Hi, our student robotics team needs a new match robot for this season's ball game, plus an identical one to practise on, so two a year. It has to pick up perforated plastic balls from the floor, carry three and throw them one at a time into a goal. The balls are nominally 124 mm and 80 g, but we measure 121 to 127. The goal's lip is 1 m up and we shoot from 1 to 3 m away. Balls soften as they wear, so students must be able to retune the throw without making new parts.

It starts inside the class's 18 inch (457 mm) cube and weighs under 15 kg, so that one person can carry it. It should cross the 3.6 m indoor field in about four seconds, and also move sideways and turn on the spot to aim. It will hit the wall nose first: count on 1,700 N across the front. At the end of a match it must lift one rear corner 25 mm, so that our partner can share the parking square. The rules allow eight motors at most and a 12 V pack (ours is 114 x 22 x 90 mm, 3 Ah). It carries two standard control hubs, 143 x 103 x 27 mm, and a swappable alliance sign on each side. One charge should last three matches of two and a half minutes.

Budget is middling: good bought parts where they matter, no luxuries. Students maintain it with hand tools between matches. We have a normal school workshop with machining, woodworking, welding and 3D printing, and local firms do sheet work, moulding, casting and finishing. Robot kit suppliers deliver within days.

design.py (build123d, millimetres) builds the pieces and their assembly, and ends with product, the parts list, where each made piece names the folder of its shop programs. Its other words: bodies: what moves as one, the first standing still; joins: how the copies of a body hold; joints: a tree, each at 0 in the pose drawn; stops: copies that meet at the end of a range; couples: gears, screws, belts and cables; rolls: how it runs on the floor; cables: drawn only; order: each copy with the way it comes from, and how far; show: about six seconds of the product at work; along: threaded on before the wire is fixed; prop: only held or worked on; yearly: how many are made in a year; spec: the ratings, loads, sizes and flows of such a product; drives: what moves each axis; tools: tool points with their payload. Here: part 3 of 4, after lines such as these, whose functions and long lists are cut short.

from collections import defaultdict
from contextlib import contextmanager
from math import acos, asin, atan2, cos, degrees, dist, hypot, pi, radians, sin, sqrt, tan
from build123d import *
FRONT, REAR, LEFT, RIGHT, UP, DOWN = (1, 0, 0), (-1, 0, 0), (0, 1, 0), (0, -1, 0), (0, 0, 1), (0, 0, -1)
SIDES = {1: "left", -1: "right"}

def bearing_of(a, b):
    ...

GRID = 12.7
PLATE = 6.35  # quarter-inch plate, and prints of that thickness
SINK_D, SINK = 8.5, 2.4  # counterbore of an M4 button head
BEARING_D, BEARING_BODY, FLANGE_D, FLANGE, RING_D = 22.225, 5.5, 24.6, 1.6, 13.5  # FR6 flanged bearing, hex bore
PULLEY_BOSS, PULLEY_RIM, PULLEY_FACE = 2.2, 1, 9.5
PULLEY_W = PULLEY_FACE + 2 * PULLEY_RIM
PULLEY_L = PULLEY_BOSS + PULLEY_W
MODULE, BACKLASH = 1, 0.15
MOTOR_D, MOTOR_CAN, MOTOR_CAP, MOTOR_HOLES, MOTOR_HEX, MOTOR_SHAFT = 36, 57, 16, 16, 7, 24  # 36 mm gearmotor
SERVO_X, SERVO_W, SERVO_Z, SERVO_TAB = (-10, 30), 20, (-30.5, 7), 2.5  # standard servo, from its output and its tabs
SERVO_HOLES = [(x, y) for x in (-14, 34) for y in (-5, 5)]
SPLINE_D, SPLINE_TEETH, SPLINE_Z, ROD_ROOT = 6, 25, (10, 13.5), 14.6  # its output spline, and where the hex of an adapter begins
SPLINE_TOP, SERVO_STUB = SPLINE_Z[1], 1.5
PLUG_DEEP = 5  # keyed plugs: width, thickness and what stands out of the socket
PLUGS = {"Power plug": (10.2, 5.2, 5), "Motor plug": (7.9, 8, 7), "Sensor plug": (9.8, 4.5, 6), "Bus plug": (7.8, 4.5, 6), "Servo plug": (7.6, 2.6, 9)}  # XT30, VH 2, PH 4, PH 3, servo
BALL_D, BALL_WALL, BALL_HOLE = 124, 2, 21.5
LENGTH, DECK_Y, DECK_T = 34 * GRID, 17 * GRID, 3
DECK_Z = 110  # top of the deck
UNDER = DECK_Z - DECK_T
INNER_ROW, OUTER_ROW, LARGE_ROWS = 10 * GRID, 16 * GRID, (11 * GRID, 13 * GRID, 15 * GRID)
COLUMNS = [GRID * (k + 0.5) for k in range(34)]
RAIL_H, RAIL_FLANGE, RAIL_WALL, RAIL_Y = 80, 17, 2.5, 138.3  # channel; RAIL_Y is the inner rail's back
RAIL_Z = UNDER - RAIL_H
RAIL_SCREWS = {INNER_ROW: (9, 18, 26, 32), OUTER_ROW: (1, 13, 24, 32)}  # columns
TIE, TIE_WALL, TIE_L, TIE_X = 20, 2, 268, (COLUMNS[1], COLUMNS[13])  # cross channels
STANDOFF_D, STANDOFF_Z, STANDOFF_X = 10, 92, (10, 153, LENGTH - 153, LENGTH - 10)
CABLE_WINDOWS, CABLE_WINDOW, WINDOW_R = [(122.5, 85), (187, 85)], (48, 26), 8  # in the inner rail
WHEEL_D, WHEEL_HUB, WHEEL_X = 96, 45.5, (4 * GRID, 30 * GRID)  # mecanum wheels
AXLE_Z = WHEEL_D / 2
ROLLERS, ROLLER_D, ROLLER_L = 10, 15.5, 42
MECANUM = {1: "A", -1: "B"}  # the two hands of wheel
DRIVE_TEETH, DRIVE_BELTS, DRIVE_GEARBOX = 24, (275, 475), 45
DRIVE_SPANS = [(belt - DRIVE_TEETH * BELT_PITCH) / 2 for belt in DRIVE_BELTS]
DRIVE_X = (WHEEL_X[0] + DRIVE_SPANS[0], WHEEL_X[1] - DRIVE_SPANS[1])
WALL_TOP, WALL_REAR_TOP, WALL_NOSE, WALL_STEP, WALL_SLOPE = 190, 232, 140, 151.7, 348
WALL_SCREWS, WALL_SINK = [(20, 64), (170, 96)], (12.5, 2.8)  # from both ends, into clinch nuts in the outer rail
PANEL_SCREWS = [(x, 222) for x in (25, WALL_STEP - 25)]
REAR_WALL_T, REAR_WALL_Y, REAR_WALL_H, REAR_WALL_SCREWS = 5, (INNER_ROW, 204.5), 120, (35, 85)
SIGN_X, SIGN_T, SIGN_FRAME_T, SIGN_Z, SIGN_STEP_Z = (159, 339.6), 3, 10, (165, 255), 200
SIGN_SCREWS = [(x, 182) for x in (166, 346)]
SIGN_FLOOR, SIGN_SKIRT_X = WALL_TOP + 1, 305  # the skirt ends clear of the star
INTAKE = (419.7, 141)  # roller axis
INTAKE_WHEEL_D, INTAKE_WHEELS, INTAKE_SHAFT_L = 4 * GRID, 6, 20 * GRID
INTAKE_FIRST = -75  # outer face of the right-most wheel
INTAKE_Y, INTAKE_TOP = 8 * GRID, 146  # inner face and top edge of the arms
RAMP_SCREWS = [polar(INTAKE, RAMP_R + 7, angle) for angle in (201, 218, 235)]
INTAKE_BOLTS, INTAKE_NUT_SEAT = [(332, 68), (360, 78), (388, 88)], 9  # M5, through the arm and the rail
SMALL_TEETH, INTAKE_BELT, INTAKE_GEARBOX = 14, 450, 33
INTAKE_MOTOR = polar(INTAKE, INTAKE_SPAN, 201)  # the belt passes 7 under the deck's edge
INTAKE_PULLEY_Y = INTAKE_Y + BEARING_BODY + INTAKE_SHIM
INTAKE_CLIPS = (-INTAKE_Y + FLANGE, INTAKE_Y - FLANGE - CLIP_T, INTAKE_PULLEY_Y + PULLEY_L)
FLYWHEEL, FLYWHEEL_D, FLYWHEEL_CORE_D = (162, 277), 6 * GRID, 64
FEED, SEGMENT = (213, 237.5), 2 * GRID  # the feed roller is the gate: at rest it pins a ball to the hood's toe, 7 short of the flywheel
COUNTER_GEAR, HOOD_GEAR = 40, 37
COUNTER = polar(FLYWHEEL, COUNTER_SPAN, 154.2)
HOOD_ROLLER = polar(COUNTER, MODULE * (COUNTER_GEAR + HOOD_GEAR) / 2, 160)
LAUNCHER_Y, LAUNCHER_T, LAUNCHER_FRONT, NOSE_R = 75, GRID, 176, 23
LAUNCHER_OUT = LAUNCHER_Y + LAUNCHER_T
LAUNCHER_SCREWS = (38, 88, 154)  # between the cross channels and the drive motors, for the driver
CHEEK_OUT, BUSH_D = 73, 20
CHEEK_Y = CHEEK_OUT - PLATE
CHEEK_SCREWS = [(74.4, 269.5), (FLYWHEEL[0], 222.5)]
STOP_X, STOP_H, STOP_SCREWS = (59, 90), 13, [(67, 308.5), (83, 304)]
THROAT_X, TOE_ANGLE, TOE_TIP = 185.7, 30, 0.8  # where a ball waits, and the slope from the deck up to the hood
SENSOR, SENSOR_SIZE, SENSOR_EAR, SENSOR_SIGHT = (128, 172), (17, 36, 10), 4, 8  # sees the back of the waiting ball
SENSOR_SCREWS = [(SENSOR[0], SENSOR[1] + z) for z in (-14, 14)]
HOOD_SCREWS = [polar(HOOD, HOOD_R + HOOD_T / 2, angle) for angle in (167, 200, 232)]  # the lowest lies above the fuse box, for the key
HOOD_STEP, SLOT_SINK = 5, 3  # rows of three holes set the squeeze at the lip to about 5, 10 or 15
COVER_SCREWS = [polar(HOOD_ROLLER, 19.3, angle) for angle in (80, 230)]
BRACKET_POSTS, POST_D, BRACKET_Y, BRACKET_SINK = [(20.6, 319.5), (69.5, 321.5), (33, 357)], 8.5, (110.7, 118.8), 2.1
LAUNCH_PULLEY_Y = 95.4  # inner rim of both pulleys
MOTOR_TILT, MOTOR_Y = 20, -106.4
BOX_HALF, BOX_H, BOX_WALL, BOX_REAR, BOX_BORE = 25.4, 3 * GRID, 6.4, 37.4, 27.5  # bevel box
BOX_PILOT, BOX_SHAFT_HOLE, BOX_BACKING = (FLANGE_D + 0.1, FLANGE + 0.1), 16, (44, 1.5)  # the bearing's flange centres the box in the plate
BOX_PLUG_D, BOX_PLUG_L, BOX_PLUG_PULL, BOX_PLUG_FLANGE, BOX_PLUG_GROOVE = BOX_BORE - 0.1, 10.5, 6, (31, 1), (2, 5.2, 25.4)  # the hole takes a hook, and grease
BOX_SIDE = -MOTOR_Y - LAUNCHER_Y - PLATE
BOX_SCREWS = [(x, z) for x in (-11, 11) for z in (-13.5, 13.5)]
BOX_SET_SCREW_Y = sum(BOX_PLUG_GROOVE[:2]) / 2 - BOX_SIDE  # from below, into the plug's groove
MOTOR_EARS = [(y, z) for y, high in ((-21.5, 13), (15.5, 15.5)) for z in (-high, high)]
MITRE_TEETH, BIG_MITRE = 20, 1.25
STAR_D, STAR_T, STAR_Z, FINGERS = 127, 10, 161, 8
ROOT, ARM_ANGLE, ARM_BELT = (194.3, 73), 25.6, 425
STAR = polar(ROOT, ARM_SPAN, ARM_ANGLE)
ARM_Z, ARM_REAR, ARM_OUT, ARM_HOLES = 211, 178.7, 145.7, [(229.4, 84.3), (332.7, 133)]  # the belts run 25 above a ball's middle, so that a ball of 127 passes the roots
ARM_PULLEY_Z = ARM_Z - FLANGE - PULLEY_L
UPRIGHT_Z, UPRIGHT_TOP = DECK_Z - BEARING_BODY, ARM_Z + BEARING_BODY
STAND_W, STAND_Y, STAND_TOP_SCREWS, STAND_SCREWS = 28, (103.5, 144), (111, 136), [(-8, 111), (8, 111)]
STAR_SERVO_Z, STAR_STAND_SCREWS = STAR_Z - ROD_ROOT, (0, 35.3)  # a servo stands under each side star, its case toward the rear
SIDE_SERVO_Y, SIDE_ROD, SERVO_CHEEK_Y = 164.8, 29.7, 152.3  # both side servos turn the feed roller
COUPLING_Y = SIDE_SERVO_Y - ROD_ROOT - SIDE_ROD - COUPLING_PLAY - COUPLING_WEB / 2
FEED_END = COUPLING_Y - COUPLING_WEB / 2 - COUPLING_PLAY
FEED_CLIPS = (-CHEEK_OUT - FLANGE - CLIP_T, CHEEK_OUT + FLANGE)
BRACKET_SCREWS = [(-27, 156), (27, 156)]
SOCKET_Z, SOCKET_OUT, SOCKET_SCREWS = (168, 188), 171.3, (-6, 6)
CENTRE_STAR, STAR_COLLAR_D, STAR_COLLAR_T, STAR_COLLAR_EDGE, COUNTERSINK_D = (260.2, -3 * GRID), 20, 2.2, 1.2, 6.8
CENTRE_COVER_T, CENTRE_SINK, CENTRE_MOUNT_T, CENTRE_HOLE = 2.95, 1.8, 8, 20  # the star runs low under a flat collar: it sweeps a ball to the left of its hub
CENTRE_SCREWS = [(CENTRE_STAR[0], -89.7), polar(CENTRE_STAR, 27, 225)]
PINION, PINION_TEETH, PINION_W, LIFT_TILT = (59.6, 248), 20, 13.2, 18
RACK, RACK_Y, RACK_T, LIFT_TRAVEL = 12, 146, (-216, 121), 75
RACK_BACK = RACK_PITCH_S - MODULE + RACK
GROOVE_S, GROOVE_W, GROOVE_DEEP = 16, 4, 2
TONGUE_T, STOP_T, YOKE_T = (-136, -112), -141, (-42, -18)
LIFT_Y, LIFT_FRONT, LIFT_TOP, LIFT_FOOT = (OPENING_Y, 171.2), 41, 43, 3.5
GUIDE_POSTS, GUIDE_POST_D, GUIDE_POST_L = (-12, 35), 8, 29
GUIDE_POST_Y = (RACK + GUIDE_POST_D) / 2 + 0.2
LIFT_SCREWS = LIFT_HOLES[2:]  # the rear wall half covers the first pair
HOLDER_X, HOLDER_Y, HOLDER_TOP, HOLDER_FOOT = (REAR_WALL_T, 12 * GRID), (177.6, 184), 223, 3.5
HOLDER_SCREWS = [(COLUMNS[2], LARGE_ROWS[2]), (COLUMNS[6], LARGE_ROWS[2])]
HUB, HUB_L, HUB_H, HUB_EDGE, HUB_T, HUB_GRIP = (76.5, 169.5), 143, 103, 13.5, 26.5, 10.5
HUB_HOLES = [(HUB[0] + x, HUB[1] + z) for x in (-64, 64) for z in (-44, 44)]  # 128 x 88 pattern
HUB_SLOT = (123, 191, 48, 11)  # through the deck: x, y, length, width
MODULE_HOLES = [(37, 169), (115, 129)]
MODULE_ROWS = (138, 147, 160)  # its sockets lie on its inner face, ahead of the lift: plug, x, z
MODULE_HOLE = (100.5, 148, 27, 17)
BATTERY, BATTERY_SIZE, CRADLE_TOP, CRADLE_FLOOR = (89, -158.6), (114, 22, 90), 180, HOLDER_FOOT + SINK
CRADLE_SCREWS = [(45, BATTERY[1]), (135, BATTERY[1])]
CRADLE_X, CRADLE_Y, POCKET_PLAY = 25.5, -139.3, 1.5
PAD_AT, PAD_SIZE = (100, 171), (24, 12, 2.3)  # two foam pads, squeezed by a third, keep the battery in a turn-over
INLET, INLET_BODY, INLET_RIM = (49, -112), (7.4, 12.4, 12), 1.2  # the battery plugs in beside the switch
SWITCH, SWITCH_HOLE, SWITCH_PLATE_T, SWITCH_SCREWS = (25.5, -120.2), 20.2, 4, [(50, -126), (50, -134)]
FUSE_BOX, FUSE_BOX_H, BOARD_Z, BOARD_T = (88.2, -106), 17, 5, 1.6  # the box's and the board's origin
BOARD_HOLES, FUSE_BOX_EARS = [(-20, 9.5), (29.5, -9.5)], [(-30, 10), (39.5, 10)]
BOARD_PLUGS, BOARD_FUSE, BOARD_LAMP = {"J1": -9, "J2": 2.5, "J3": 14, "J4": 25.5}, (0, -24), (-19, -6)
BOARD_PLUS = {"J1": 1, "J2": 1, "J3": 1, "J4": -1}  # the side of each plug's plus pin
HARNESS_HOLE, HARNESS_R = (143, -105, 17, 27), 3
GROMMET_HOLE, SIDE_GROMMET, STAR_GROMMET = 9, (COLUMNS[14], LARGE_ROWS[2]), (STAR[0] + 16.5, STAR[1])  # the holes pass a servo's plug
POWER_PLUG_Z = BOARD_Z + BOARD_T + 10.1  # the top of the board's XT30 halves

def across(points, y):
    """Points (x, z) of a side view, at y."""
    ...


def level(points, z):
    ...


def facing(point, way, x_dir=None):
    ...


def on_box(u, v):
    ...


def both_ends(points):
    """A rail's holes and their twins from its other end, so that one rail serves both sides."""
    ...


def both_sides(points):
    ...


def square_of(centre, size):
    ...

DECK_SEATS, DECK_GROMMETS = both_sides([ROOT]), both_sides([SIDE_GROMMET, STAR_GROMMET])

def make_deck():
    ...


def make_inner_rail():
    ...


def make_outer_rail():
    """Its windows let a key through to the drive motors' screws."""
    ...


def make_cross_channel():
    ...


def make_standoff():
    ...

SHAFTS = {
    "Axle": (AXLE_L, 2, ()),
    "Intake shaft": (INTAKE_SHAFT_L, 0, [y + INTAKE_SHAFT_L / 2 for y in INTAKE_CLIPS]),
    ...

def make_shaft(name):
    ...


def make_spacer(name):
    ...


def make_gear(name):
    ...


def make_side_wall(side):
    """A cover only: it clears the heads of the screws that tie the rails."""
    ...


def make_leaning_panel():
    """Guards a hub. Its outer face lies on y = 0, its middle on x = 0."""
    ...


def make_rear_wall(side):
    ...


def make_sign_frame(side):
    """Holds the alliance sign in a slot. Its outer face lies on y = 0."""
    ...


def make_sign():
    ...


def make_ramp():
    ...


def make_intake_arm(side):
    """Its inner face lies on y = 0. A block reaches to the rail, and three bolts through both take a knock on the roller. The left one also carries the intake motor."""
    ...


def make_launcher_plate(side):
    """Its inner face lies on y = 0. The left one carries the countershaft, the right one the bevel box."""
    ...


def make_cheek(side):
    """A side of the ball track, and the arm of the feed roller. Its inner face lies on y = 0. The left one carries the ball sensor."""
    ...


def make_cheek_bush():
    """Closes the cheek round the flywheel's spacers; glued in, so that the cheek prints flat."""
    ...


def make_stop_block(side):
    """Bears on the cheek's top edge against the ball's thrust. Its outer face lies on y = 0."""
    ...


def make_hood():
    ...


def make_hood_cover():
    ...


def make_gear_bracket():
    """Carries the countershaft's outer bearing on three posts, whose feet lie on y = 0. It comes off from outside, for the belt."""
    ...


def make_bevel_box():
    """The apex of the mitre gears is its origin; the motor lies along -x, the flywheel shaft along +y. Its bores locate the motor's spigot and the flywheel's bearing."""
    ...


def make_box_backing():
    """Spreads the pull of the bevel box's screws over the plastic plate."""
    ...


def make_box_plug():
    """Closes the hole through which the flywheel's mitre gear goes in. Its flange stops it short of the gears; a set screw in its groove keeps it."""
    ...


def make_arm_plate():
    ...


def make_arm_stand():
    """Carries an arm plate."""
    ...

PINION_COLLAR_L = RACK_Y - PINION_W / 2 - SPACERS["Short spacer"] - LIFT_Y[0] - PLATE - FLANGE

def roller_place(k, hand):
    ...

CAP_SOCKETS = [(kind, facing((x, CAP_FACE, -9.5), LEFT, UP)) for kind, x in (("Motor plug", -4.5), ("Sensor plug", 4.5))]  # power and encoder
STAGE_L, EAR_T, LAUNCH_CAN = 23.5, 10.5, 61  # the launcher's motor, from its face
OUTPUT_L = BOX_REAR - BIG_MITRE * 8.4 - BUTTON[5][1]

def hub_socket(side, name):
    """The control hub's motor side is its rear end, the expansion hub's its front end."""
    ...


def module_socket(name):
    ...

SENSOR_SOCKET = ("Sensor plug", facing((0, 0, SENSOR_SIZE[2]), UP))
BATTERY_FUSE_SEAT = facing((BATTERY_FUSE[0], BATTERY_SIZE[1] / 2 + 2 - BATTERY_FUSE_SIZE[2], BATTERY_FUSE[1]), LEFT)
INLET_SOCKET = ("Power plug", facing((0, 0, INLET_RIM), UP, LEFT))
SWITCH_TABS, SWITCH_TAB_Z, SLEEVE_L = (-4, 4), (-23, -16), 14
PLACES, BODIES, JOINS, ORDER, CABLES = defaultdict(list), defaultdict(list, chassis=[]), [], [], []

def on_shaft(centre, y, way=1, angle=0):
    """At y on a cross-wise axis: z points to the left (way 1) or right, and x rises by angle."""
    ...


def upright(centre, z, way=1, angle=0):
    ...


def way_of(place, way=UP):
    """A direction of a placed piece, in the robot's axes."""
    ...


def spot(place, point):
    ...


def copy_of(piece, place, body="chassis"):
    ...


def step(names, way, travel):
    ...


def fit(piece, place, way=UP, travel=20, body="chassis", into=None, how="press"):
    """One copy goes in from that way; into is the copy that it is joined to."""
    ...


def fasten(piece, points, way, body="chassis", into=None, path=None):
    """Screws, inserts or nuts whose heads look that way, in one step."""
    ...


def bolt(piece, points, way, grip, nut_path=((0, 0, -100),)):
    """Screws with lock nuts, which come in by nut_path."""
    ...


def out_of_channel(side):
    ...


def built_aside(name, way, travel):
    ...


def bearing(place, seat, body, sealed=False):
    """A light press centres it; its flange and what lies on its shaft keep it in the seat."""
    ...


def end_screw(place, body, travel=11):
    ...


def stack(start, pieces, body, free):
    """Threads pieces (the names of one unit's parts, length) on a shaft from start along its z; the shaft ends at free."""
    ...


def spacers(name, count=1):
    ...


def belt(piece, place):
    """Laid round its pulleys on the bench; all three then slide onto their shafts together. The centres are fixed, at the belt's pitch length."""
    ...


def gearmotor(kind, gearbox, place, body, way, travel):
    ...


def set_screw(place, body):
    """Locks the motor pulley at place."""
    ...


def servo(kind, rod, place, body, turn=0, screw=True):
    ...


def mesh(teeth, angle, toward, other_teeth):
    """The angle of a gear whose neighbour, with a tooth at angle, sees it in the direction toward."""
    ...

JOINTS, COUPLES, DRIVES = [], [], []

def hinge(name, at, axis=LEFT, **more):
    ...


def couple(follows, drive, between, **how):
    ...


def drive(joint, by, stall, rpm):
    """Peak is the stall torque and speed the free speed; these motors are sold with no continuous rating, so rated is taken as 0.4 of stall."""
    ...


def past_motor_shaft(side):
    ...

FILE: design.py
def fit_deck():
    """The fuse box goes on first, while a driver reaches its screws from below."""
    deck = fit("Deck", Pos(0, 0, UNDER))
    step([copy_of("Grommet", Pos(*hole, UNDER)) for hole in DECK_GROMMETS], UP, 6)
    step([copy_of("Deck trim", Pos(*hole[:2], UNDER) * Rot(0, 0, turn)) for hole, turn in ((HARNESS_HOLE, 0), (MODULE_HOLE, 90))], UP, 6)
    step([copy_of("Hub trim", Pos(*hole, UNDER)) for hole in both_sides([HUB_SLOT[:2]])], UP, 6)
    box = Pos(*FUSE_BOX, DECK_Z)
    with built_aside("fuse box", UP, 20):
        fit("Fuse box", box)
        fit("Fuse board", box * Pos(0, 0, BOARD_Z), DOWN)
        fasten("Tapping screw 2.9x9.5", [spot(box, (x, y, BOARD_Z)) for x, y in BOARD_HOLES], DOWN)
    fasten("Tapping screw 2.9x13", [spot(box, (x, y, -DECK_T)) for x, y in FUSE_BOX_EARS], DOWN)
    return deck


def on_rail(side, back):
    return Pos(0 if side > 0 else LENGTH, side * back, 0) * Rot(0, 0, 0 if side > 0 else 180)


def fit_standoffs(side, places):
    step([copy_of("Standoff", on_shaft((x, STANDOFF_Z), side * RAIL_Y, side)) for x in places], (0, side, 0), 10)
    fasten("Lock-patch screw M4x12", [(x, side * (RAIL_Y - RAIL_WALL), STANDOFF_Z) for x in places], (0, -side, 0))


def fit_inner_rails():
    for side, hand in SIDES.items():
        with built_aside(f"{hand} inner rail", DOWN, 30):
            rail = fit("Inner rail", on_rail(side, RAIL_Y))
            for end, x in zip(("rear", "front"), WHEEL_X):
                bearing(on_shaft((x, AXLE_Z), side * RAIL_Y, side), rail, f"{hand} {end} wheel")
            fit_standoffs(side, STANDOFF_X[:-1])
            step([copy_of("Rail trim", on_shaft(window, side * (RAIL_Y - RAIL_WALL), side)) for window in CABLE_WINDOWS], (0, side, 0), 6)
        columns = RAIL_SCREWS[INNER_ROW] + (5,) * (side < 0)
        bolt("Screw M4x12", [(COLUMNS[k], side * INNER_ROW, DECK_Z) for k in columns], UP, DECK_T + RAIL_WALL, out_of_channel(side))
    for end, x in zip(("front", "rear"), TIE_X[::-1]):
        ends = both_sides([(x, INNER_ROW)])
        with built_aside(f"{end} cross channel", [(0, 0, 33), (-x - TIE, 0, 0)], None):
            channel = fit("Cross channel", Pos(x, 0, RAIL_Z + RAIL_WALL))
            fasten("Clinch nut M4", level(ends, RAIL_Z + RAIL_WALL + TIE_WALL), UP, into=channel, path=[(0, 0, 5)])
        fasten("Lock-patch screw M4x8", level(ends, RAIL_Z), DOWN)


def fit_outer_rails():
    """Each slides onto the ends of its two axles."""
    web = DECK_Y - RAIL_WALL
    for side, hand in SIDES.items():
        with built_aside(f"{hand} outer rail", (0, side, 0), 30):
            rail = fit("Outer rail", on_rail(side, DECK_Y))
            for end, x in zip(("rear", "front"), WHEEL_X):
                bearing(on_shaft((x, AXLE_Z), side * web, -side), rail, f"{hand} {end} wheel")
            fasten("Clinch nut M5", across(both_ends(WALL_SCREWS), side * web), (0, -side, 0), into=rail, path=[(0, -5 * side, 0)])
        fasten("Lock-patch screw M4x12", [(x, side * DECK_Y, STANDOFF_Z) for x in STANDOFF_X], (0, side, 0))
        rear, *middle, front = [(COLUMNS[k], side * OUTER_ROW, DECK_Z) for k in RAIL_SCREWS[OUTER_ROW]]
        for points, path in (([rear], [(0, 0, -20), (-30, 0, 0)]), (middle, out_of_channel(side)), ([front], [(0, 0, -20), (30, 0, 0)])):
            bolt("Screw M4x12", points, UP, DECK_T + RAIL_WALL, path)
        for end, x in zip(("rear", "front"), WHEEL_X):
            end_screw(on_shaft((x, AXLE_Z), side * (web + BEARING_BODY), side), f"{hand} {end} wheel")


def fit_intake():
    """The encoder holds the roller at 600 rpm, at which it hands a ball up to the side stars and does not throw it over them."""
    driver_place = on_shaft(INTAKE_MOTOR, INTAKE_PULLEY_Y, 1, -90)

    def arm_and_screws(side):
        hand, inward = SIDES[side], (0, -side, 0)
        with built_aside(f"{hand} intake arm", (0, side, 0), 30):
            arm = fit(f"{hand.title()} intake arm", Pos(0, side * INTAKE_Y, 0))
            fasten("Lock nut M5", across(INTAKE_BOLTS, side * (INTAKE_Y + INTAKE_NUT_SEAT)), inward, into=arm, path=[(0, -12 * side, 0)])
            bearing(on_shaft(INTAKE, side * INTAKE_Y, -side), arm, "intake")
        fasten("Lock-patch screw M4x12", across(RAMP_SCREWS, side * (INTAKE_Y + PLATE - SINK)), (0, side, 0))

    with built_aside("intake", FRONT, 230):
        with built_aside("ramp", UP, 20):
            ramp = fit("Ramp", Pos())
            for side in SIDES:
                fasten("Insert M4x8", across(RAMP_SCREWS, side * INTAKE_Y), (0, side, 0), into=ramp)
        arm_and_screws(1)
        with built_aside("intake roller", RIGHT, 30):
            shaft = fit("Intake shaft", on_shaft(INTAKE, -INTAKE_SHAFT_L / 2), UP, 20, "intake")
            for y in [INTAKE_FIRST + k * 2 * GRID for k in range(INTAKE_WHEELS)]:
                fit("Intake wheel", on_shaft(INTAKE, y), LEFT, INTAKE_SHAFT_L / 2 - y + 2, "intake", shaft)
            step([copy_of("E-clip", on_shaft(INTAKE, y, 1, -90), "intake") for y in INTAKE_CLIPS[:2]], UP, 16)
        arm_and_screws(-1)
        motor = gearmotor("Intake motor", INTAKE_GEARBOX, on_shaft(INTAKE_MOTOR, INTAKE_Y, 1, -90), "intake motor", RIGHT, 26)
        fasten("Lock-patch screw M4x10", across(square_of(INTAKE_MOTOR, MOTOR_HOLES), INTAKE_Y + PLATE - SINK), LEFT)
        fit("Intake shim", on_shaft(INTAKE, INTAKE_Y + BEARING_BODY), LEFT, 25, "intake")
        with built_aside("intake belt", LEFT, 25):
            pulley = fit("Pulley 14T", on_shaft(INTAKE, INTAKE_PULLEY_Y), LEFT, 20, "intake")
            driver = fit("Motor pulley 14T", driver_place, LEFT, 20, "intake motor")
            band = belt("Intake belt", on_shaft(INTAKE, INTAKE_PULLEY_Y, 1, bearing_of(INTAKE, INTAKE_MOTOR)))
        set_screw(driver_place, "intake motor")
        fit("E-clip", on_shaft(INTAKE, INTAKE_CLIPS[2], 1, -90), UP, 16, "intake")
    for side in SIDES:
        fasten("Screw M5x35", across(INTAKE_BOLTS, side * RAIL_Y), (0, side, 0))
        fit_standoffs(side, STANDOFF_X[-1:])
    hinge("intake", (INTAKE[0], INTAKE_Y, INTAKE[1]))
    hinge("intake motor", (INTAKE_MOTOR[0], INTAKE_Y, INTAKE_MOTOR[1]))
    couple("intake motor", "intake", [driver, pulley], belt=band)
    drive("intake", motor[::2], 0.8, 1150)


CENTRE_SERVO = facing((*CENTRE_STAR, UNDER - CENTRE_MOUNT_T), UP, RIGHT)


def fit_centre_star():
    hub_top = ROD_ROOT + STAR_T
    with built_aside("centre mount", [(0, 0, -6), (-3, 0, 0), (0, 0, -26)], None):
        mount = fit("Centre mount", Pos(0, 0, UNDER - CENTRE_MOUNT_T))
        fasten("Insert M3x6", level(CENTRE_SCREWS, UNDER), UP, into=mount)
        with built_aside("centre servo", DOWN, 35):
            unit, rod = servo("Star servo", "Centre servo shaft", CENTRE_SERVO, "centre star", screw=False)
        fasten("Tapping screw 2.9x9.5", [spot(CENTRE_SERVO, (x, y, -SERVO_TAB)) for x, y in SERVO_HOLES], DOWN)
    fit("Centre cover", Pos(0, 0, DECK_Z), UP, 26)
    fasten("Lock-patch screw M3x12", level(CENTRE_SCREWS, DECK_Z + CENTRE_COVER_T - CENTRE_SINK), UP)
    fit("Star", CENTRE_SERVO * Pos(0, 0, ROD_ROOT), UP, 20, "centre star", rod)
    fit("Star collar", CENTRE_SERVO * Pos(0, 0, hub_top), UP, 6, "centre star")
    fit("Lock-patch sunk screw M3x20", CENTRE_SERVO * Pos(0, 0, hub_top + STAR_COLLAR_T), UP, 23, "centre star")  # through collar and shaft into the spline
    hinge("centre star", (*CENTRE_STAR, DECK_Z), UP)
    drive("centre star", unit, 0.8, 115)


def side_servo(side):
    return facing((FEED[0], side * SIDE_SERVO_Y, FEED[1]), (0, -side, 0), DOWN)


def star_servo(side):
    return facing((STAR[0], side * STAR[1], STAR_SERVO_Z), UP, REAR)


def on_upright(side, centre, z, way=1):
    return upright((centre[0], side * centre[1]), z, way, 180 / FINGERS)


def fit_stands(side, deck):
    """They go on before the rails, which would be in the way of the key."""
    hand, out, turn, root = SIDES[side], (0, side, 0), Rot(0, 0, 0 if side > 0 else 180), f"{SIDES[side]} root shaft"
    bearing(on_upright(side, ROOT, DECK_Z), deck, root)
    fit("Upright shaft", on_upright(side, ROOT, UPRIGHT_Z), UP, 10, root)
    end_screw(on_upright(side, ROOT, UPRIGHT_Z, -1), root)
    stack(on_upright(side, ROOT, DECK_Z + FLANGE), spacers("Root spacer", 2), root, UPRIGHT_TOP - DECK_Z)
    with built_aside(f"{hand} arm stand", UP, 20):
        stand = fit("Arm stand", Pos(ROOT[0], 0, DECK_Z) * turn)
        fasten("Insert M4x8", [(ROOT[0] + x, side * y, DECK_Z) for x, y in STAND_SCREWS], DOWN, into=stand)
        fasten("Insert M4x8", [(ROOT[0], side * y, ARM_Z) for y in STAND_TOP_SCREWS], UP, into=stand)
    fasten("Lock-patch screw M4x10", [(ROOT[0] + x, side * y, UNDER) for x, y in STAND_SCREWS], DOWN)
    with built_aside(f"{hand} servo bracket", UP, 20):
        bracket = fit("Servo bracket", Pos(FEED[0], 0, DECK_Z) * turn)
        fasten("Insert M4x8", [(FEED[0] + x, side * y, DECK_Z) for x, y in BRACKET_SCREWS], DOWN, into=bracket)
        fit("Servo plate", side_servo(side), UP, 25)
        fasten("Tapping screw 2.9x13", [(FEED[0] + x, side * SOCKET_OUT, sum(SOCKET_Z) / 2) for x in SOCKET_SCREWS], out)
    fasten("Lock-patch screw M4x10", [(FEED[0] + x, side * y, UNDER) for x, y in BRACKET_SCREWS], DOWN)
    feet = [(STAR[0] - x, side * STAR[1]) for x in STAR_STAND_SCREWS]
    with built_aside(f"{hand} star stand", UP, 20):
        stand = fit(f"{hand.title()} star stand", star_servo(side))
        fasten("Insert M4x5", level(feet, DECK_Z), DOWN, into=stand)
    fasten("Lock-patch screw M4x8", level(feet, UNDER), DOWN)


def fit_side_arm(side):
    """A servo turns the star directly; the belt to the idle root shaft sweeps balls along the arm."""
    hand, place = SIDES[side], star_servo(side)
    star, root, heel = f"{hand} star", f"{hand} root shaft", (ROOT[0], side * ROOT[1])
    with built_aside(f"{hand} star servo", (0, side, 0), 25):
        unit, rod = servo("Star servo", "Star servo shaft", place, star, turn=180 / FINGERS)
    fasten("Tapping screw 2.9x9.5", [spot(place, (x, y, 0)) for x, y in SERVO_HOLES], UP)
    fit("Star", on_upright(side, STAR, STAR_Z), UP, 60, star, rod)
    fit("Star spacer", on_upright(side, STAR, STAR_Z + STAR_T), UP, 50, star)
    with built_aside(f"{hand} arm belt", UP, 25):
        pulleys = [fit("Pulley 14T", on_upright(side, centre, ARM_PULLEY_Z), UP, 20, body) for centre, body in ((ROOT, root), (STAR, star))]
        band = belt("Arm belt", upright(heel, ARM_PULLEY_Z, 1, side * ARM_ANGLE))
    with built_aside(f"{hand} arm plate", UP, 60):
        plate = fit("Arm plate", Pos(0, 0, ARM_Z) if side > 0 else Pos(0, 0, ARM_Z + PLATE) * Rot(180, 0, 0))
        for centre, body in ((ROOT, root), (STAR, star)):
            bearing(on_upright(side, centre, ARM_Z, -1), plate, body, sealed=True)
    fasten("Lock-patch screw M4x12", [(ROOT[0], side * y, ARM_Z + PLATE) for y in STAND_TOP_SCREWS], UP)
    end_screw(on_upright(side, ROOT, UPRIGHT_TOP), root)
    hinge(star, (STAR[0], side * STAR[1], ARM_Z), UP)
    hinge(root, (*heel, ARM_Z), UP)
    couple(root, star, pulleys, belt=band)
    drive(star, unit, 0.8, 115)


def fit_side_servos():
    """Each slides into its coupling from outside."""
    for side, hand in SIDES.items():
        place, out = side_servo(side), (0, side, 0)
        with built_aside(f"{hand} servo", out, 50):
            unit, _ = servo("Side servo", "Side servo shaft", place, "feed roller")
        fasten("Tapping screw 2.9x9.5", [spot(place, (x, y, -SERVO_TAB)) for x, y in SERVO_HOLES], out)
        drive("feed roller", unit, 0.46, 230)

LIFT = Pos(PINION[0], RACK_Y, PINION[1]) * Rot(0, LIFT_TILT, 0)
LIFT_SERVO = facing((PINION[0], LIFT_Y[1], PINION[1]), RIGHT, way_of(LIFT, FRONT))
PINION_TURN = 360 * LIFT_TRAVEL / (pi * MODULE * PINION_TEETH)


def fit_parking_foot():
    forward, back, along = (way_of(LIFT, way) for way in (FRONT, REAR, UP))
    at = lambda y, way=1: on_shaft(PINION, y, way, -LIFT_TILT)
    posts = lambda s: [spot(LIFT, (s, side * GUIDE_POST_Y, t)) for side in SIDES for t in GUIDE_POSTS]
    with built_aside("lift frame", UP, 20):
        frame = fit("Lift frame", Pos())
        fasten("Insert M3x6", posts(LIFT_FRONT), back, into=frame)
        step([copy_of("Guide post", facing(point, back)) for point in posts(LIFT_FRONT)], back, 10)
        fasten("Lock-patch screw M3x35", posts(LIFT_FRONT - GUIDE_POST_L), back)
        bearing(at(LIFT_Y[0] + PLATE), frame, "pinion")
    bolt("Screw M4x16", [(x, y, DECK_Z + LIFT_FOOT) for x, y in LIFT_SCREWS if y == INNER_ROW], UP, LIFT_FOOT + DECK_T + RAIL_WALL, [(0, 0, -9), (0, -18, 0), (-60, 0, 0)])
    bolt("Screw M4x12", [(x, y, DECK_Z + LIFT_FOOT) for x, y in LIFT_SCREWS if y != INNER_ROW], UP, LIFT_FOOT + DECK_T)
    rack = fit("Rack", LIFT, along, 270, "foot")
    stop = fit("Lock-patch cap screw M3x5", LIFT * facing((RACK_BACK, 0, STOP_T), FRONT), forward, 6, "foot")
    fit("Rubber foot", LIFT * Pos(RACK_BACK - RACK / 2, 0, RACK_T[0]), way_of(LIFT, DOWN), 10, "foot", rack, "glue")  # with cyanoacrylate
    fit("Pinion collar", at(LIFT_Y[0] + PLATE + FLANGE + PINION_COLLAR_L, -1), back, 40, "pinion")
    with built_aside("lift servo", LEFT, 55):
        unit, _ = servo("Lift servo", "Lift servo shaft", LIFT_SERVO, "pinion")
        fit("Short spacer", at(RACK_Y + PINION_W / 2), RIGHT, 40, "pinion")
        pinion = fit("Pinion", at(RACK_Y - PINION_W / 2), RIGHT, 35, "pinion")
        fit("Short spacer", at(RACK_Y - PINION_W / 2, -1), RIGHT, 25, "pinion")
    fasten("Tapping screw 2.9x9.5", [spot(LIFT_SERVO, (x, y, -SERVO_TAB)) for x, y in SERVO_HOLES], LEFT)
    hinge("pinion", spot(LIFT_SERVO, (0, 0, SERVO_Z[1])), range=[0, PINION_TURN])
    JOINTS.append({"name": "foot", "type": "slide", "on": "chassis", "moves": "foot", "at": spot(LIFT, (GROOVE_S, 0, TONGUE_T[1])), "axis": way_of(LIFT, DOWN), "range": [0, LIFT_TRAVEL]})
    couple("foot", "pinion", [rack, pinion], ratio=LIFT_TRAVEL / PINION_TURN)
    drive("pinion", unit, 2.1, 50)
    return [{"joint": "foot", "at": 0, "between": [stop, frame]}, {"joint": "foot", "at": LIFT_TRAVEL, "between": [rack, frame]}]


def fit_holders():
    for side, hand in SIDES.items():
        with built_aside(f"{hand} holder", [(0, 0, 4), (0, 70 * side, 0)], None):
            holder = fit("Hub holder" if side > 0 else "Battery cradle", Pos())
            fasten("Insert M3x6", across(HUB_HOLES, side * HOLDER_Y[1]), (0, side, 0), into=holder)
            if side > 0:
                fasten("Insert M3x6", across(MODULE_HOLES, HOLDER_Y[0]), RIGHT, into=holder)
                fit("Servo power module", Pos(0, HOLDER_Y[0], 0), RIGHT)
                fasten("Lock-patch screw M3x16", across(MODULE_HOLES, HOLDER_Y[0] - HUB_GRIP), RIGHT)
            else:
                for way in SIDES:
                    wall = (PAD_AT[0], BATTERY[1] - way * (BATTERY_SIZE[1] / 2 + POCKET_PLAY), PAD_AT[1])
                    fit("Battery pad", facing(wall, (0, way, 0)), [(0, 5 * way, 0), (0, 0, 60)], None, into=holder, how="glue")
        bolt("Screw M4x12", [(x, side * y, DECK_Z + HOLDER_FOOT) for x, y in HOLDER_SCREWS], UP, HOLDER_FOOT + DECK_T)
    bolt("Screw M4x12", level(CRADLE_SCREWS, DECK_Z + HOLDER_FOOT), UP, HOLDER_FOOT + DECK_T, past_motor_shaft(-1))
    top = CRADLE_TOP + SWITCH_PLATE_T
    with built_aside("switch plate", UP, 40):
        plate = fit("Switch plate", Pos(0, 0, CRADLE_TOP))
        step(switch := [copy_of(piece, Pos(*SWITCH, top)) for piece in ("Main switch", "Main switch rocker")], UP, 25)
        JOINS.append([switch[0], plate, "snap"])
        for x in SWITCH_TABS:
            fit("Tab terminal", Pos(SWITCH[0] + x, SWITCH[1], top + SWITCH_TAB_Z[1]), DOWN, 10, into=switch[0])
        fit("Battery inlet", Pos(*INLET, top), UP, 15, into=plate, how="glue")  # with epoxy
    fasten("Tapping screw 2.9x13", level(SWITCH_SCREWS, top), UP)


def fit_hubs():
    """Their sockets face outward, and are open until the side walls go on."""
    for side, hand in SIDES.items():
        fit("Expansion hub" if side > 0 else "Control hub", Pos(0, side * HOLDER_Y[1], 0), (0, side, 0), 40)
        fasten("Lock-patch screw M3x16", across(HUB_HOLES, side * (HOLDER_Y[1] + HUB_GRIP)), (0, side, 0))
        fit(f"{hand.title()} rear wall", Pos(), REAR)
        fasten("Tapping screw 2.9x13", [(SINK, side * sum(HOLDER_Y) / 2, DECK_Z + z) for z in REAR_WALL_SCREWS], REAR)


BEVEL_BOX = Pos(FLYWHEEL[0], MOTOR_Y, FLYWHEEL[1]) * Rot(0, MOTOR_TILT, 0)
LAUNCH_MOTOR = BEVEL_BOX * facing((-BOX_REAR, 0, 0), FRONT, LEFT)
LAUNCH_CAP = LAUNCH_MOTOR * Pos(0, 0, -STAGE_L - LAUNCH_CAN) * Rot(0, 0, 180)
BALL_SENSOR = on_shaft(SENSOR, CHEEK_OUT)


def fit_launcher():
    angles = {"flywheel": -MOTOR_TILT, "countershaft": 0, "hood roller": mesh(COUNTER_GEAR, 0, bearing_of(COUNTER, HOOD_ROLLER), HOOD_GEAR), "feed roller": 90}
    centres = {"flywheel": FLYWHEEL, "countershaft": COUNTER, "hood roller": HOOD_ROLLER, "feed roller": FEED}
    at = lambda body, y, way=1: on_shaft(centres[body], y, way, angles[body])
    ring_end, pulley_end = LAUNCHER_Y + BEARING_BODY, LAUNCH_PULLEY_Y + PULLEY_W

    def cheek_and_stop(side):
        hand, inward = SIDES[side], (0, -side, 0)
        with built_aside(f"{hand} cheek", inward, 180):
            cheek = fit(f"{hand.title()} cheek", Pos(0, side * CHEEK_Y, 0))
            fit("Cheek bush", on_shaft(FLYWHEEL, side * CHEEK_Y, -side), inward, 8, into=cheek, how="glue")
            bearing(at("feed roller", side * CHEEK_OUT, side), cheek, "feed roller")
            if side > 0:
                fit("Ball sensor", BALL_SENSOR, LEFT)
                fasten("Tapping screw 2.9x9.5", across(SENSOR_SCREWS, CHEEK_OUT + SENSOR_EAR), LEFT)
        fasten("Screw M5x20", across(CHEEK_SCREWS, side * CHEEK_Y), inward)
        fit(f"{hand.title()} stop block", Pos(0, side * LAUNCHER_Y, 0), inward)
        fasten("Tapping screw 2.9x13", across(STOP_SCREWS, side * (LAUNCHER_Y - PLATE + SINK)), inward)

    def shell(piece, screws, half, insert, screw):
        """Hood and cover stand between the plates, screwed first to the left one."""
        with built_aside(piece.lower(), RIGHT, 170):
            part = fit(piece, Pos())
            for side in SIDES:
                fasten(insert, across(screws, side * half), (0, side, 0), into=part)
        fasten(screw, across(screws, LAUNCHER_OUT - SLOT_SINK), LEFT)
        return screw, across(screws, SLOT_SINK - LAUNCHER_OUT), RIGHT

    with built_aside("launcher", UP, 200):
        plate = fit("Left launcher plate", Pos(0, LAUNCHER_Y, 0))
        for body in ("flywheel", "hood roller"):
            bearing(at(body, LAUNCHER_Y, -1), plate, body)
        cover_screws = shell("Hood cover", COVER_SCREWS, LAUNCHER_Y, "Insert M3x6", "Lock-patch screw M3x16")
        fasten("Insert M3x6", across(BRACKET_POSTS, LAUNCHER_OUT), LEFT, into=plate)
        bearing(at("countershaft", LAUNCHER_OUT), plate, "countershaft")
        fit("Countershaft", at("countershaft", LAUNCHER_OUT - BEARING_BODY), LEFT, 10, "countershaft")
        end_screw(at("countershaft", LAUNCHER_OUT - BEARING_BODY, -1), "countershaft")
        counter_gear = fit("Counter gear", at("countershaft", LAUNCHER_OUT + FLANGE), LEFT, 30, "countershaft")
        hood_end = LAUNCH_PULLEY_Y - 0.5
        fit("Hood roller shaft", at("hood roller", hood_end, -1), RIGHT, 25, "hood roller")
        hood_gear = fit("Hood gear", at("hood roller", ring_end), LEFT, 30, "hood roller")
        end_screw(at("hood roller", hood_end), "hood roller")
        fit("Flywheel shaft", at("flywheel", pulley_end, -1), RIGHT, 40, "flywheel")
        fit("Half-inch spacer", at("flywheel", ring_end), LEFT, 30, "flywheel")
        with built_aside("launcher belt", LEFT, 25):
            pulley = fit("Pulley 14T", at("flywheel", pulley_end, -1), LEFT, 20, "flywheel")
            counter_pulley = fit("Pulley 12T", at("countershaft", LAUNCH_PULLEY_Y), LEFT, 20, "countershaft")
            band = belt("Launcher belt", on_shaft(FLYWHEEL, LAUNCH_PULLEY_Y, 1, bearing_of(FLYWHEEL, COUNTER)))
        end_screw(at("flywheel", pulley_end), "flywheel")
        with built_aside("gear bracket", LEFT, 35):
            bracket = fit("Gear bracket", Pos(0, LAUNCHER_OUT, 0))
            bearing(at("countershaft", BRACKET_Y[0], -1), bracket, "countershaft")
        fasten("Lock-patch screw M3x35", across(BRACKET_POSTS, BRACKET_Y[1] - BRACKET_SINK), LEFT)
        end_screw(at("countershaft", BRACKET_Y[0] + BEARING_BODY), "countershaft")
        cheek_and_stop(1)
        hood_screws = shell("Hood", HOOD_SCREWS, CHEEK_Y, "Insert M3x6", "Lock-patch screw M3x25")
        fit("Feed shaft", at("feed roller", -FEED_END), RIGHT, 60, "feed roller")
        fit("E-clip", at("feed roller", FEED_CLIPS[1]), DOWN, 16, "feed roller")
        outer, inner, segments = spacers("Roller spacer"), spacers("Half-inch spacer", 3), [("Roller segment", SEGMENT)] * 5
        stack(at("flywheel", LAUNCHER_Y - FLANGE, -1), outer + inner + [("Flywheel core", "Flywheel wheel", GRID)] * 4 + inner + spacers("Box spacer"), "flywheel", 168)
        stack(at("hood roller", LAUNCHER_Y - FLANGE, -1), outer + segments + outer, "hood roller", 155)
        stack(at("feed roller", CHEEK_OUT - BEARING_BODY, -1), spacers("Short spacer") + segments + spacers("Short spacer"), "feed roller", CHEEK_OUT + FEED_END)
        with built_aside("right launcher side", RIGHT, 60):
            plate = fit("Right launcher plate", Pos(0, -LAUNCHER_Y, 0))
            bearing(at("hood roller", -LAUNCHER_Y), plate, "hood roller")
            with built_aside("bevel box", RIGHT, 20):
                box = fit("Bevel box", BEVEL_BOX)
                bearing(at("flywheel", -LAUNCHER_Y - PLATE), box, "flywheel")
            fit("Box backing", at("flywheel", -LAUNCHER_Y), LEFT)
            fasten("Lock-patch screw M3x14", across([on_box(*p) for p in BOX_SCREWS], BOX_BACKING[1] - LAUNCHER_Y), LEFT)
            cheek_and_stop(-1)
        fasten(*hood_screws)
        fasten(*cover_screws)
        end_screw(at("hood roller", -ring_end, -1), "hood roller")
        fit("E-clip", at("feed roller", FEED_CLIPS[0]), DOWN, 16, "feed roller")
        for side in SIDES:
            fit("Feed coupling", at("feed roller", side * COUPLING_Y, -side), (0, side, 0), 12, "feed roller")
        mitre = fit("Large mitre gear", at("flywheel", MOTOR_Y, -1), RIGHT, 55, "flywheel")
        end_screw(at("flywheel", pulley_end - SHAFTS["Flywheel shaft"][0], -1), "flywheel")
        fit("Box plug", on_shaft(FLYWHEEL, MOTOR_Y - BOX_SIDE), RIGHT, 14)
        fit("Lock-patch set screw M3x6", BEVEL_BOX * facing((0, BOX_SET_SCREW_Y, -BOX_PLUG_GROOVE[2] / 2 - 6), DOWN), way_of(BEVEL_BOX, DOWN), 8)
        forward, back = way_of(LAUNCH_MOTOR), way_of(LAUNCH_MOTOR, DOWN)
        with built_aside("launcher motor", back, 32):
            output = LAUNCH_MOTOR * Rot(0, 0, 180 / MITRE_TEETH)
            motor = [copy_of("Launcher motor", LAUNCH_MOTOR * Pos(0, 0, -STAGE_L)), copy_of("Launcher motor stage", LAUNCH_MOTOR),
                     copy_of("Launcher motor cap", LAUNCH_CAP), copy_of("Launcher motor shaft", output, "launcher motor")]
            step(motor, back, 20)
            motor_mitre = fit("Large mitre gear", output * Pos(0, 0, BOX_REAR), forward, 16, "launcher motor")
            end_screw(output * Pos(0, 0, OUTPUT_L), "launcher motor")
        fasten("Lock-patch cap screw M3x16", [spot(LAUNCH_MOTOR, (*ear, -EAR_T)) for ear in MOTOR_EARS], back)
    fasten("Tapping screw 4.2x19", level(both_sides([(x, LAUNCHER_Y + LAUNCHER_T / 2) for x in LAUNCHER_SCREWS]), UNDER), DOWN)
    for body, (x, z) in centres.items():
        hinge(body, (x, LAUNCHER_OUT if body == "countershaft" else CHEEK_OUT, z))
    hinge("launcher motor", spot(LAUNCH_MOTOR, (0, 0, 0)), forward)
    couple("launcher motor", "flywheel", [motor_mitre, mitre], ratio=1)
    couple("countershaft", "flywheel", [counter_pulley, pulley], belt=band)
    couple("hood roller", "countershaft", [hood_gear, counter_gear], ratio=-COUNTER_GEAR / HOOD_GEAR)
    drive("flywheel", [motor[1], motor[3]], 0.105, 6000)


WHEELS, DRIVE_START = [], RAIL_Y + FLANGE
CORNERS = [(side, f"{hand} {end}", x, motor_x) for side, hand in SIDES.items() for end, x, motor_x in zip(("rear", "front"), WHEEL_X, DRIVE_X)]


def fit_drive_motors():
    for side, corner, x, motor_x in CORNERS:
        shaft, way_in = f"{corner} motor", [(0, -26 * side, 0), (-40 if x < motor_x else 40, 0, 0), (0, -16 * side, 0), (0, 0, -70)]
        motor = gearmotor("Drive motor", DRIVE_GEARBOX, on_shaft((motor_x, AXLE_Z), side * (RAIL_Y - RAIL_WALL), side, 90 + 90 * side), shaft, way_in, None)
        fasten("Lock-patch screw M4x10", across(square_of((motor_x, AXLE_Z), MOTOR_HOLES), side * RAIL_Y), (0, side, 0))
        hinge(shaft, (motor_x, side * RAIL_Y, AXLE_Z))
        drive(f"{corner} wheel", motor[::2], 2.4, 312)


def fit_wheels():
    """The rollers on the floor lie in a diamond, so that each wheel pushes round the robot's middle and it can turn.
    Each wheel is stacked on its axle on the bench, and goes in from the side with its belt and the motor's pulley."""
    for side, corner, x, motor_x in CORNERS:
        wheel, shaft, rear, out = f"{corner} wheel", f"{corner} motor", x < motor_x, (0, side, 0)
        at, hand = lambda y, way=1: on_shaft((x, AXLE_Z), side * y, side * way), side if rear else -side
        middle, driver_place = at(DRIVE_START + PULLEY_L + WHEEL_HUB / 2), on_shaft((motor_x, AXLE_Z), side * (DRIVE_START + PULLEY_BOSS), side, -60)
        with built_aside(wheel, out, 80):
            fit("Axle", at(RAIL_Y - BEARING_BODY), UP, 20, wheel)
            pulley = fit("Pulley 24T", at(DRIVE_START + PULLEY_L, -1), (0, -side, 0), 25, wheel)
            hub = copy_of(f"Mecanum hub {MECANUM[hand]}", middle, wheel)
            rollers = [copy_of(f"Mecanum roller {MECANUM[hand]}", middle * roller_place(k, hand), wheel) for k in range(ROLLERS)]
            step([hub, *rollers], out, 70)
            fit("Half-inch spacer", at(DRIVE_START + PULLEY_L + WHEEL_HUB), out, 22, wheel)
            driver = fit("Motor pulley 24T", driver_place, DOWN, 50, shaft)
            band = belt("Rear drive belt" if rear else "Front drive belt", on_shaft((min(x, motor_x), AXLE_Z), side * (DRIVE_START + PULLEY_BOSS), side))
        set_screw(driver_place, shaft)
        end_screw(at(RAIL_Y - BEARING_BODY, -1), wheel, 30 if rear else 11)
        hinge(wheel, (x, side * RAIL_Y, AXLE_Z))
        couple(shaft, wheel, [driver, pulley], belt=band)
        WHEELS.append([wheel, *rollers])


def fit_walls():
    for side, hand in SIDES.items():
        out = (0, side, 0)
        with built_aside(f"{hand} wall", out, 30):
            fit(f"{hand.title()} side wall", Pos(0, side * DECK_Y, 0))
            with built_aside(f"{hand} panel", (0, -side, 0), 10):
                panel = fit("Leaning panel", Pos(WALL_STEP / 2, side * DECK_Y, 0) * Rot(0, 0, 0 if side > 0 else 180))
                fasten("Insert M4x5", across(PANEL_SCREWS, side * DECK_Y), out, into=panel)
            with built_aside(f"{hand} sign frame", (0, -side, 0), 10):
                frame = fit(f"{hand.title()} sign frame", Pos(0, side * DECK_Y, 0))
                fasten("Insert M4x8", across(SIGN_SCREWS, side * DECK_Y), out, into=frame)
            fasten("Lock-patch screw M4x8", across(PANEL_SCREWS, side * (DECK_Y + PLATE - SINK)), out)
            fasten("Lock-patch screw M4x10", across(SIGN_SCREWS, side * (DECK_Y + PLATE - SINK)), out)
        step([copy_of("End screw", facing(point, out)) for point in across(both_ends(WALL_SCREWS), side * (DECK_Y + PLATE - WALL_SINK[1]))], out, 13)
        fit("Alliance sign", Plane((sum(SIGN_X) / 2, side * (DECK_Y - 1.55), SIGN_FLOOR), x_dir=(side, 0, 0), z_dir=(0, -side, 0)).location, UP, 70, into=frame, how="rests")


BALLS = [(THROAT_X, 0, DECK_Z + BALL_D / 2), (302.7, 42.2, DECK_Z + BALL_D / 2), (358.8, -69, 203.7)]
THROAT_PATH = [(8, 0, 0), (12, 0, -1.8), (14, 0, 0), (8, 3, 1.6), (22, 16, 5), (56, 20, 3), (0, 0, 200)]


def load(deck):
    pack = Pos(*BATTERY, DECK_Z + CRADLE_FLOOR)
    step(battery := [copy_of("Battery", pack), copy_of("Battery fuse", pack * BATTERY_FUSE_SEAT)], UP, 70)
    JOINS.extend([[battery[1], battery[0], "press"], [battery[0], "Battery cradle-1", "rests"]])
    fit("Ball", Pos(BALLS[0]) * Rot(-5, 0, 0) * Rot(0, 90, 0), THROAT_PATH, None, into=deck, how="rests")
    for k in (2, 3):
        fit("Ball", Pos(BALLS[k - 1]) * Rot(0, 90, 0), UP, 150, f"ball {k}")
    for k in (3, 2):
        JOINTS.append({"name": f"ball {k}", "type": "slide", "on": "chassis", "moves": f"ball {k}", "at": BALLS[k - 1], "axis": UP, "range": [0, 150], "loose": True})


def plug(unit, socket, reach=PLUG_DEEP + 1, then=()):
    """Seats a keyed plug in a socket of that copy, and gives the point where its lead leaves, and its direction."""
    (piece, _, number), (kind, seat) = unit.rpartition("-"), socket
    place = PLACES[piece][int(number) - 1] * seat
    fit(kind, place, [tuple(reach * v for v in way_of(place)), *then], None, into=unit)
    return Vector(spot(place, (0, 0, PLUGS[kind][2]))), Vector(way_of(place))


def lead(d, colours, *corners, twist=0):
    """One lead, or several side by side, along a polygon whose corners are bent at 3.5 diameters; the run before the last may be twisted."""
    corners = [Vector(c) for c in corners]
    corners[1:-1] = [b for a, b, c in zip(corners, corners[1:], corners[2:]) if (b - a).get_angle(c - b) > 0.1]
    ways = [(b - a).normalized() for a, b in zip(corners, corners[1:])]
    beside = ways[0].cross(ways[1]).normalized()
    marks = [(corners[0], ways[0], beside)]
    for corner, come, go in zip(corners[1:], ways, ways[1:]):
        leg = (3.5 + (len(colours) - 1) / 2) * d * tan(radians(come.get_angle(go)) / 2)
        beside = beside.rotate(Axis((0, 0, 0), come), twist * (corner is corners[-2]))
        marks.append((corner - come * leg, come, beside))
        beside = beside.rotate(Axis((0, 0, 0), come.cross(go)), come.get_angle(go))
        marks.append((corner + go * leg, go, beside))
    marks.append((corners[-1], ways[-1], beside))
    for k, colour in enumerate(colours):
        shift = (k - (len(colours) - 1) / 2) * d * 1.05
        CABLES.append({"d": d, "finish": colour + " plastic", "through": [["chassis", [round(v, 2) for v in p + n * shift], [round(v, 4) for v in w]] for p, w, n in marks]})


PAIR, SIGNAL, SERVO_LEAD = ("red", "black"), ("dark grey",), ("black", "red", "white")
POWER_D, MOTOR_LEAD_D, SIGNAL_D, SERVO_LEAD_D = 2.6, 2, 2.6, 1.2  # 14 AWG, 18 AWG, four cores in a sleeve, 22 AWG
HUB_GAP, HUB_UNDER = DECK_Y - 2.7, DECK_Z + 5  # the leads run down between a hub and the side wall, then in under the hub
MODULE_DROPS = dict(zip(MODULE_ROWS, (147, 144.8, 142.3)))  # the y at which the leads of each row of sockets go down
HIGH_LANE = 101.5  # the servo module's leads lie between the standoffs and the deck, clear of the wheels


def wire():
    def from_hub(side, name, x, z, to_y=None):
        """Down the hub's face at x, through the deck's slot to the height z, and in through the rail."""
        start, _ = plug("Expansion hub-1" if side > 0 else "Control hub-1", hub_socket(side, name), 25)
        shift, gap, slot = abs(x - start.X), side * HUB_GAP, side * (HUB_SLOT[1] - 1)
        across_face = [(x, gap, start.Z - 18 * (shift < 22))] * (shift > 0.1)
        return [start, (start.X, gap, start.Z), *across_face, (x, gap, HUB_UNDER), (x, slot, HUB_UNDER), (x, slot, z), *[(x, side * y, z) for y in [to_y] if y]]

    def to_cap(name, k, rise):
        end, way = plug(name, CAP_SOCKETS[k], *((16, [(-DRIVE_X[1] - 20, 0, 0)]) if name.startswith("Drive") else ()))
        return [end + way * rise, end]

    def to_module(name, z):
        """From the height z to a socket."""
        end, _ = plug("Servo power module-1", module_socket(name), 25, [(45, 0, 0), (0, 0, 200)])
        y = MODULE_DROPS[round(end.Z)]
        return [(end.X, y, z), (end.X, y, end.Z), end]

    def over_standoff(name, lane, dive):
        """Rearward from x = dive along y = lane, and up to the servo module."""
        return [(dive, lane, HIGH_LANE), (122, lane, HIGH_LANE), *to_module(name, HIGH_LANE)]

    def from_board(name, high):
        x = FUSE_BOX[0] + BOARD_PLUGS[name]
        return [(x, FUSE_BOX[1], plug_top), (x, FUSE_BOX[1], high)]

    def from_servo(place, reach):
        return [spot(place, (SERVO_X[0] - SERVO_STUB - run, 0, SERVO_Z[0] + 4.9)) for run in (0, reach)]

    plug_top = DECK_Z + POWER_PLUG_Z + PLUG_DEEP + PLUGS["Power plug"][2]
    step([copy_of("Power plug", upright((FUSE_BOX[0] + x, FUSE_BOX[1]), DECK_Z + POWER_PLUG_Z + PLUG_DEEP, 1, 90 * BOARD_PLUS[name])) for name, x in BOARD_PLUGS.items()], UP, 10)
    hole_x, hole_y = HARNESS_HOLE[:2]
    for k, (name, *kind) in enumerate((("motor", MOTOR_LEAD_D, PAIR), ("encoder", SIGNAL_D, SIGNAL))):
        z = (84, 92)[k]
        lead(*kind, *from_hub(1, f"{name} 0", (132.8, 121.5)[k], z, 110), *to_cap("Drive motor cap-1", k, 10 + 9 * k))
        lead(*kind, *from_hub(1, f"{name} 1", (142.3, 125)[k], z + 3 * k, 105), *to_cap("Drive motor cap-2", k, 10 + 9 * k))
        lead(*kind, *from_hub(1, f"{name} 2", (137.5, 128.5)[k], z, 110 - 40 * k), (156, 8 - 12 * k, 80), *to_cap("Intake motor cap-1", k, 25))
        lead(*kind, *from_hub(-1, f"{name} 2", 112 - 4 * k, z, 110 - 45 * k), *to_cap("Drive motor cap-3", k, 10 + 9 * k))
        lead(*kind, *from_hub(-1, f"{name} 1", 120 - 4 * k, z, 85), *to_cap("Drive motor cap-4", k, 10 + 9 * k))
        drop = (hole_x - 3.5, hole_y + 6 - 7 * k)
        lead(*kind, *from_hub(-1, f"{name} 0", 128 - 4 * k, z, 128), (*drop, z), (*drop, 190 - 8 * k), *to_cap("Launcher motor cap-1", k, 16))
    lead(SIGNAL_D, SIGNAL, *from_hub(1, "link", 102.5, 79, 100), (102.5, -60, 79), *from_hub(-1, "link", 139.5, 79, 125)[::-1])
    lead(SIGNAL_D, SIGNAL, *from_hub(1, "bus", 106, 88), *to_module("bus", 88))
    eye, way = plug("Ball sensor-1", SENSOR_SOCKET, 25)
    lead(SIGNAL_D, SIGNAL, *from_hub(1, "sensor 0", 109.5, 92), (109.5, 142.3, 92), (109.5, 142.3, 128), eye + way * 20, eye)
    lead(POWER_D, PAIR[::-1], *from_board("J2", 162), (hole_x - 2, hole_y - 8.5, 162), (hole_x - 2, hole_y - 8.5, 84), *from_hub(-1, "supply", 133.5, 84, 140)[::-1])
    lead(POWER_D, PAIR[::-1], *from_board("J3", 155), (hole_x + 3.5, hole_y + 6, 155), (hole_x + 3.5, hole_y + 6, 76), (hole_x + 3.5, 70, 76), *from_hub(1, "supply", 115.5, 76, 115)[::-1])
    lead(MOTOR_LEAD_D, PAIR, *from_board("J4", 148), (hole_x + 3.5, hole_y - 2, 148), (hole_x + 3.5, hole_y - 2, 84), (170, -60, 88), (180, 150, 88), *over_standoff("supply", 156, 166))
    rear, top = BATTERY[0] - BATTERY_SIZE[0] / 2, DECK_Z + CRADLE_FLOOR + BATTERY_SIZE[2] - 5
    inlet, way = plug("Battery inlet-1", INLET_SOCKET, 25)
    lead(POWER_D, PAIR[::-1], (rear, BATTERY[1], top), (13, BATTERY[1], top), (13, BATTERY[1], top + 26), (*INLET, top + 26), inlet)
    tabs = [[(SWITCH[0] + x, SWITCH[1], z) for z in (CRADLE_TOP + SWITCH_PLATE_T + SWITCH_TAB_Z[1] - SLEEVE_L, low)] for x, low in zip(SWITCH_TABS, (134, 142))]
    cups = [[(INLET[0], INLET[1] + y, z) for z in (CRADLE_TOP + SWITCH_PLATE_T - INLET_BODY[2], low)] for y, low in ((-2.5, 142), (2.5, 156))]
    pins = [[(FUSE_BOX[0] + BOARD_PLUGS["J1"], FUSE_BOX[1] + y, z) for z in (high, plug_top)] for y, high in ((2.5, 160), (-2.5, 156))]
    lead(POWER_D, PAIR[:1], *cups[0], *tabs[1][::-1])
    lead(POWER_D, PAIR[:1], *tabs[0], (50, pins[0][0][1], 134), *pins[0])
    lead(POWER_D, PAIR[1:], *cups[1], *pins[1])
    for side, feed, star in ((1, "servo 2", "servo 1"), (-1, "servo 0", "servo 3")):
        out, hole = from_servo(side_servo(side), 12), (SIDE_GROMMET[0], side * SIDE_GROMMET[1])
        under = [(*hole, HIGH_LANE - 2), *to_module(feed, HIGH_LANE)] if side > 0 else [(*hole, 88), (196, 159, 82), *over_standoff(feed, 160, 178)]
        lead(SERVO_LEAD_D, SERVO_LEAD, *out, (*hole, out[1][2]), *under)
        out, hole = from_servo(star_servo(side), 5.5), (STAR_GROMMET[0] + 0.5, side * STAR_GROMMET[1])
        back = [(300, -146, HIGH_LANE), (260, -146, HIGH_LANE), (204, -152, 86), (204, 152, 86)] * (side < 0)
        lead(SERVO_LEAD_D, SERVO_LEAD, *out, (*hole, HIGH_LANE), *back, *over_standoff(star, 150.5 - 1.5 * side, 241 + 59 * side))
    lead(SERVO_LEAD_D, SERVO_LEAD, *from_servo(CENTRE_SERVO, 14), (238, -12.6, 98), (190, 30, 96), (188, 146, 90), *over_standoff("servo 4", 146.5, 172))
    lead(SERVO_LEAD_D, SERVO_LEAD, *from_servo(LIFT_SERVO, 24), (22, 168, 240), (22, 174.4, 182), (110, 174.4, 182), *to_module("servo 5", 182))


def copies(piece, shape):
    return [place * shape for place in PLACES[piece]]


DECK = fit_deck()
for arm_side in SIDES:
    fit_stands(arm_side, DECK)
fit_inner_rails()
fit_drive_motors()
fit_intake()
fit_centre_star()
for arm_side in SIDES:
    fit_side_arm(arm_side)
STOPS = fit_parking_foot()
fit_holders()
fit_launcher()
fit_side_servos()
fit_wheels()
fit_outer_rails()
fit_hubs()
load(DECK)
wire()
fit_walls()

if __name__ == "__main__":
    assembly = Compound(children=[
        *copies("Deck", make_deck()),  # Deck
        *copies("Inner rail", make_inner_rail()),  # Inner rail
        *copies("Outer rail", make_outer_rail()),  # Outer rail
        *copies("Cross channel", make_cross_channel()),  # Cross channel
        *copies("Standoff", make_standoff()),  # Standoff
        *copies("Axle", make_shaft("Axle")),  # Axle
        *copies("Intake shaft", make_shaft("Intake shaft")),  # Intake shaft
        *copies("Flywheel shaft", make_shaft("Flywheel shaft")),  # Flywheel shaft
        *copies("Hood roller shaft", make_shaft("Hood roller shaft")),  # Hood roller shaft
        *copies("Countershaft", make_shaft("Countershaft")),  # Countershaft
        *copies("Feed shaft", make_shaft("Feed shaft")),  # Feed shaft
        *copies("Upright shaft", make_shaft("Upright shaft")),  # Upright shaft
        *copies("Short spacer", make_spacer("Short spacer")),  # Short spacer
        *copies("Roller spacer", make_spacer("Roller spacer")),  # Roller spacer
        *copies("Half-inch spacer", make_spacer("Half-inch spacer")),  # Half-inch spacer
        *copies("Box spacer", make_spacer("Box spacer")),  # Box spacer
        *copies("Intake shim", make_spacer("Intake shim")),  # Intake shim
        *copies("Root spacer", make_spacer("Root spacer")),  # Root spacer
        *copies("Star spacer", make_spacer("Star spacer")),  # Star spacer
        *copies("Hood gear", make_gear("Hood gear")),  # Hood gear
        *copies("Counter gear", make_gear("Counter gear")),  # Counter gear
        *copies("Pinion", make_gear("Pinion")),  # Pinion
        *copies("Left side wall", make_side_wall(1)),  # Left side wall
        *copies("Right side wall", make_side_wall(-1)),  # Right side wall
        *copies("Leaning panel", make_leaning_panel()),  # Leaning panel
        *copies("Left rear wall", make_rear_wall(1)),  # Left rear wall
        *copies("Right rear wall", make_rear_wall(-1)),  # Right rear wall
        *copies("Left sign frame", make_sign_frame(1)),  # Left sign frame
        *copies("Right sign frame", make_sign_frame(-1)),  # Right sign frame
        *copies("Alliance sign", make_sign()),  # Alliance sign
        *copies("Ramp", make_ramp()),  # Ramp
        *copies("Left intake arm", make_intake_arm(1)),  # Left intake arm
        *copies("Right intake arm", make_intake_arm(-1)),  # Right intake arm
        *copies("Left launcher plate", make_launcher_plate(1)),  # Left launcher plate
        *copies("Right launcher plate", make_launcher_plate(-1)),  # Right launcher plate
        *copies("Left cheek", make_cheek(1)),  # Left cheek
        *copies("Right cheek", make_cheek(-1)),  # Right cheek
        *copies("Cheek bush", make_cheek_bush()),  # Cheek bush
        *copies("Left stop block", make_stop_block(1)),  # Left stop block
        *copies("Right stop block", make_stop_block(-1)),  # Right stop block
        *copies("Hood", make_hood()),  # Hood
        *copies("Hood cover", make_hood_cover()),  # Hood cover
        *copies("Gear bracket", make_gear_bracket()),  # Gear bracket
        *copies("Bevel box", make_bevel_box()),  # Bevel box
        *copies("Box backing", make_box_backing()),  # Box backing
        *copies("Box plug", make_box_plug()),  # Box plug
        *copies("Arm plate", make_arm_plate()),  # Arm plate
        *copies("Arm stand", make_arm_stand()),  # Arm stand
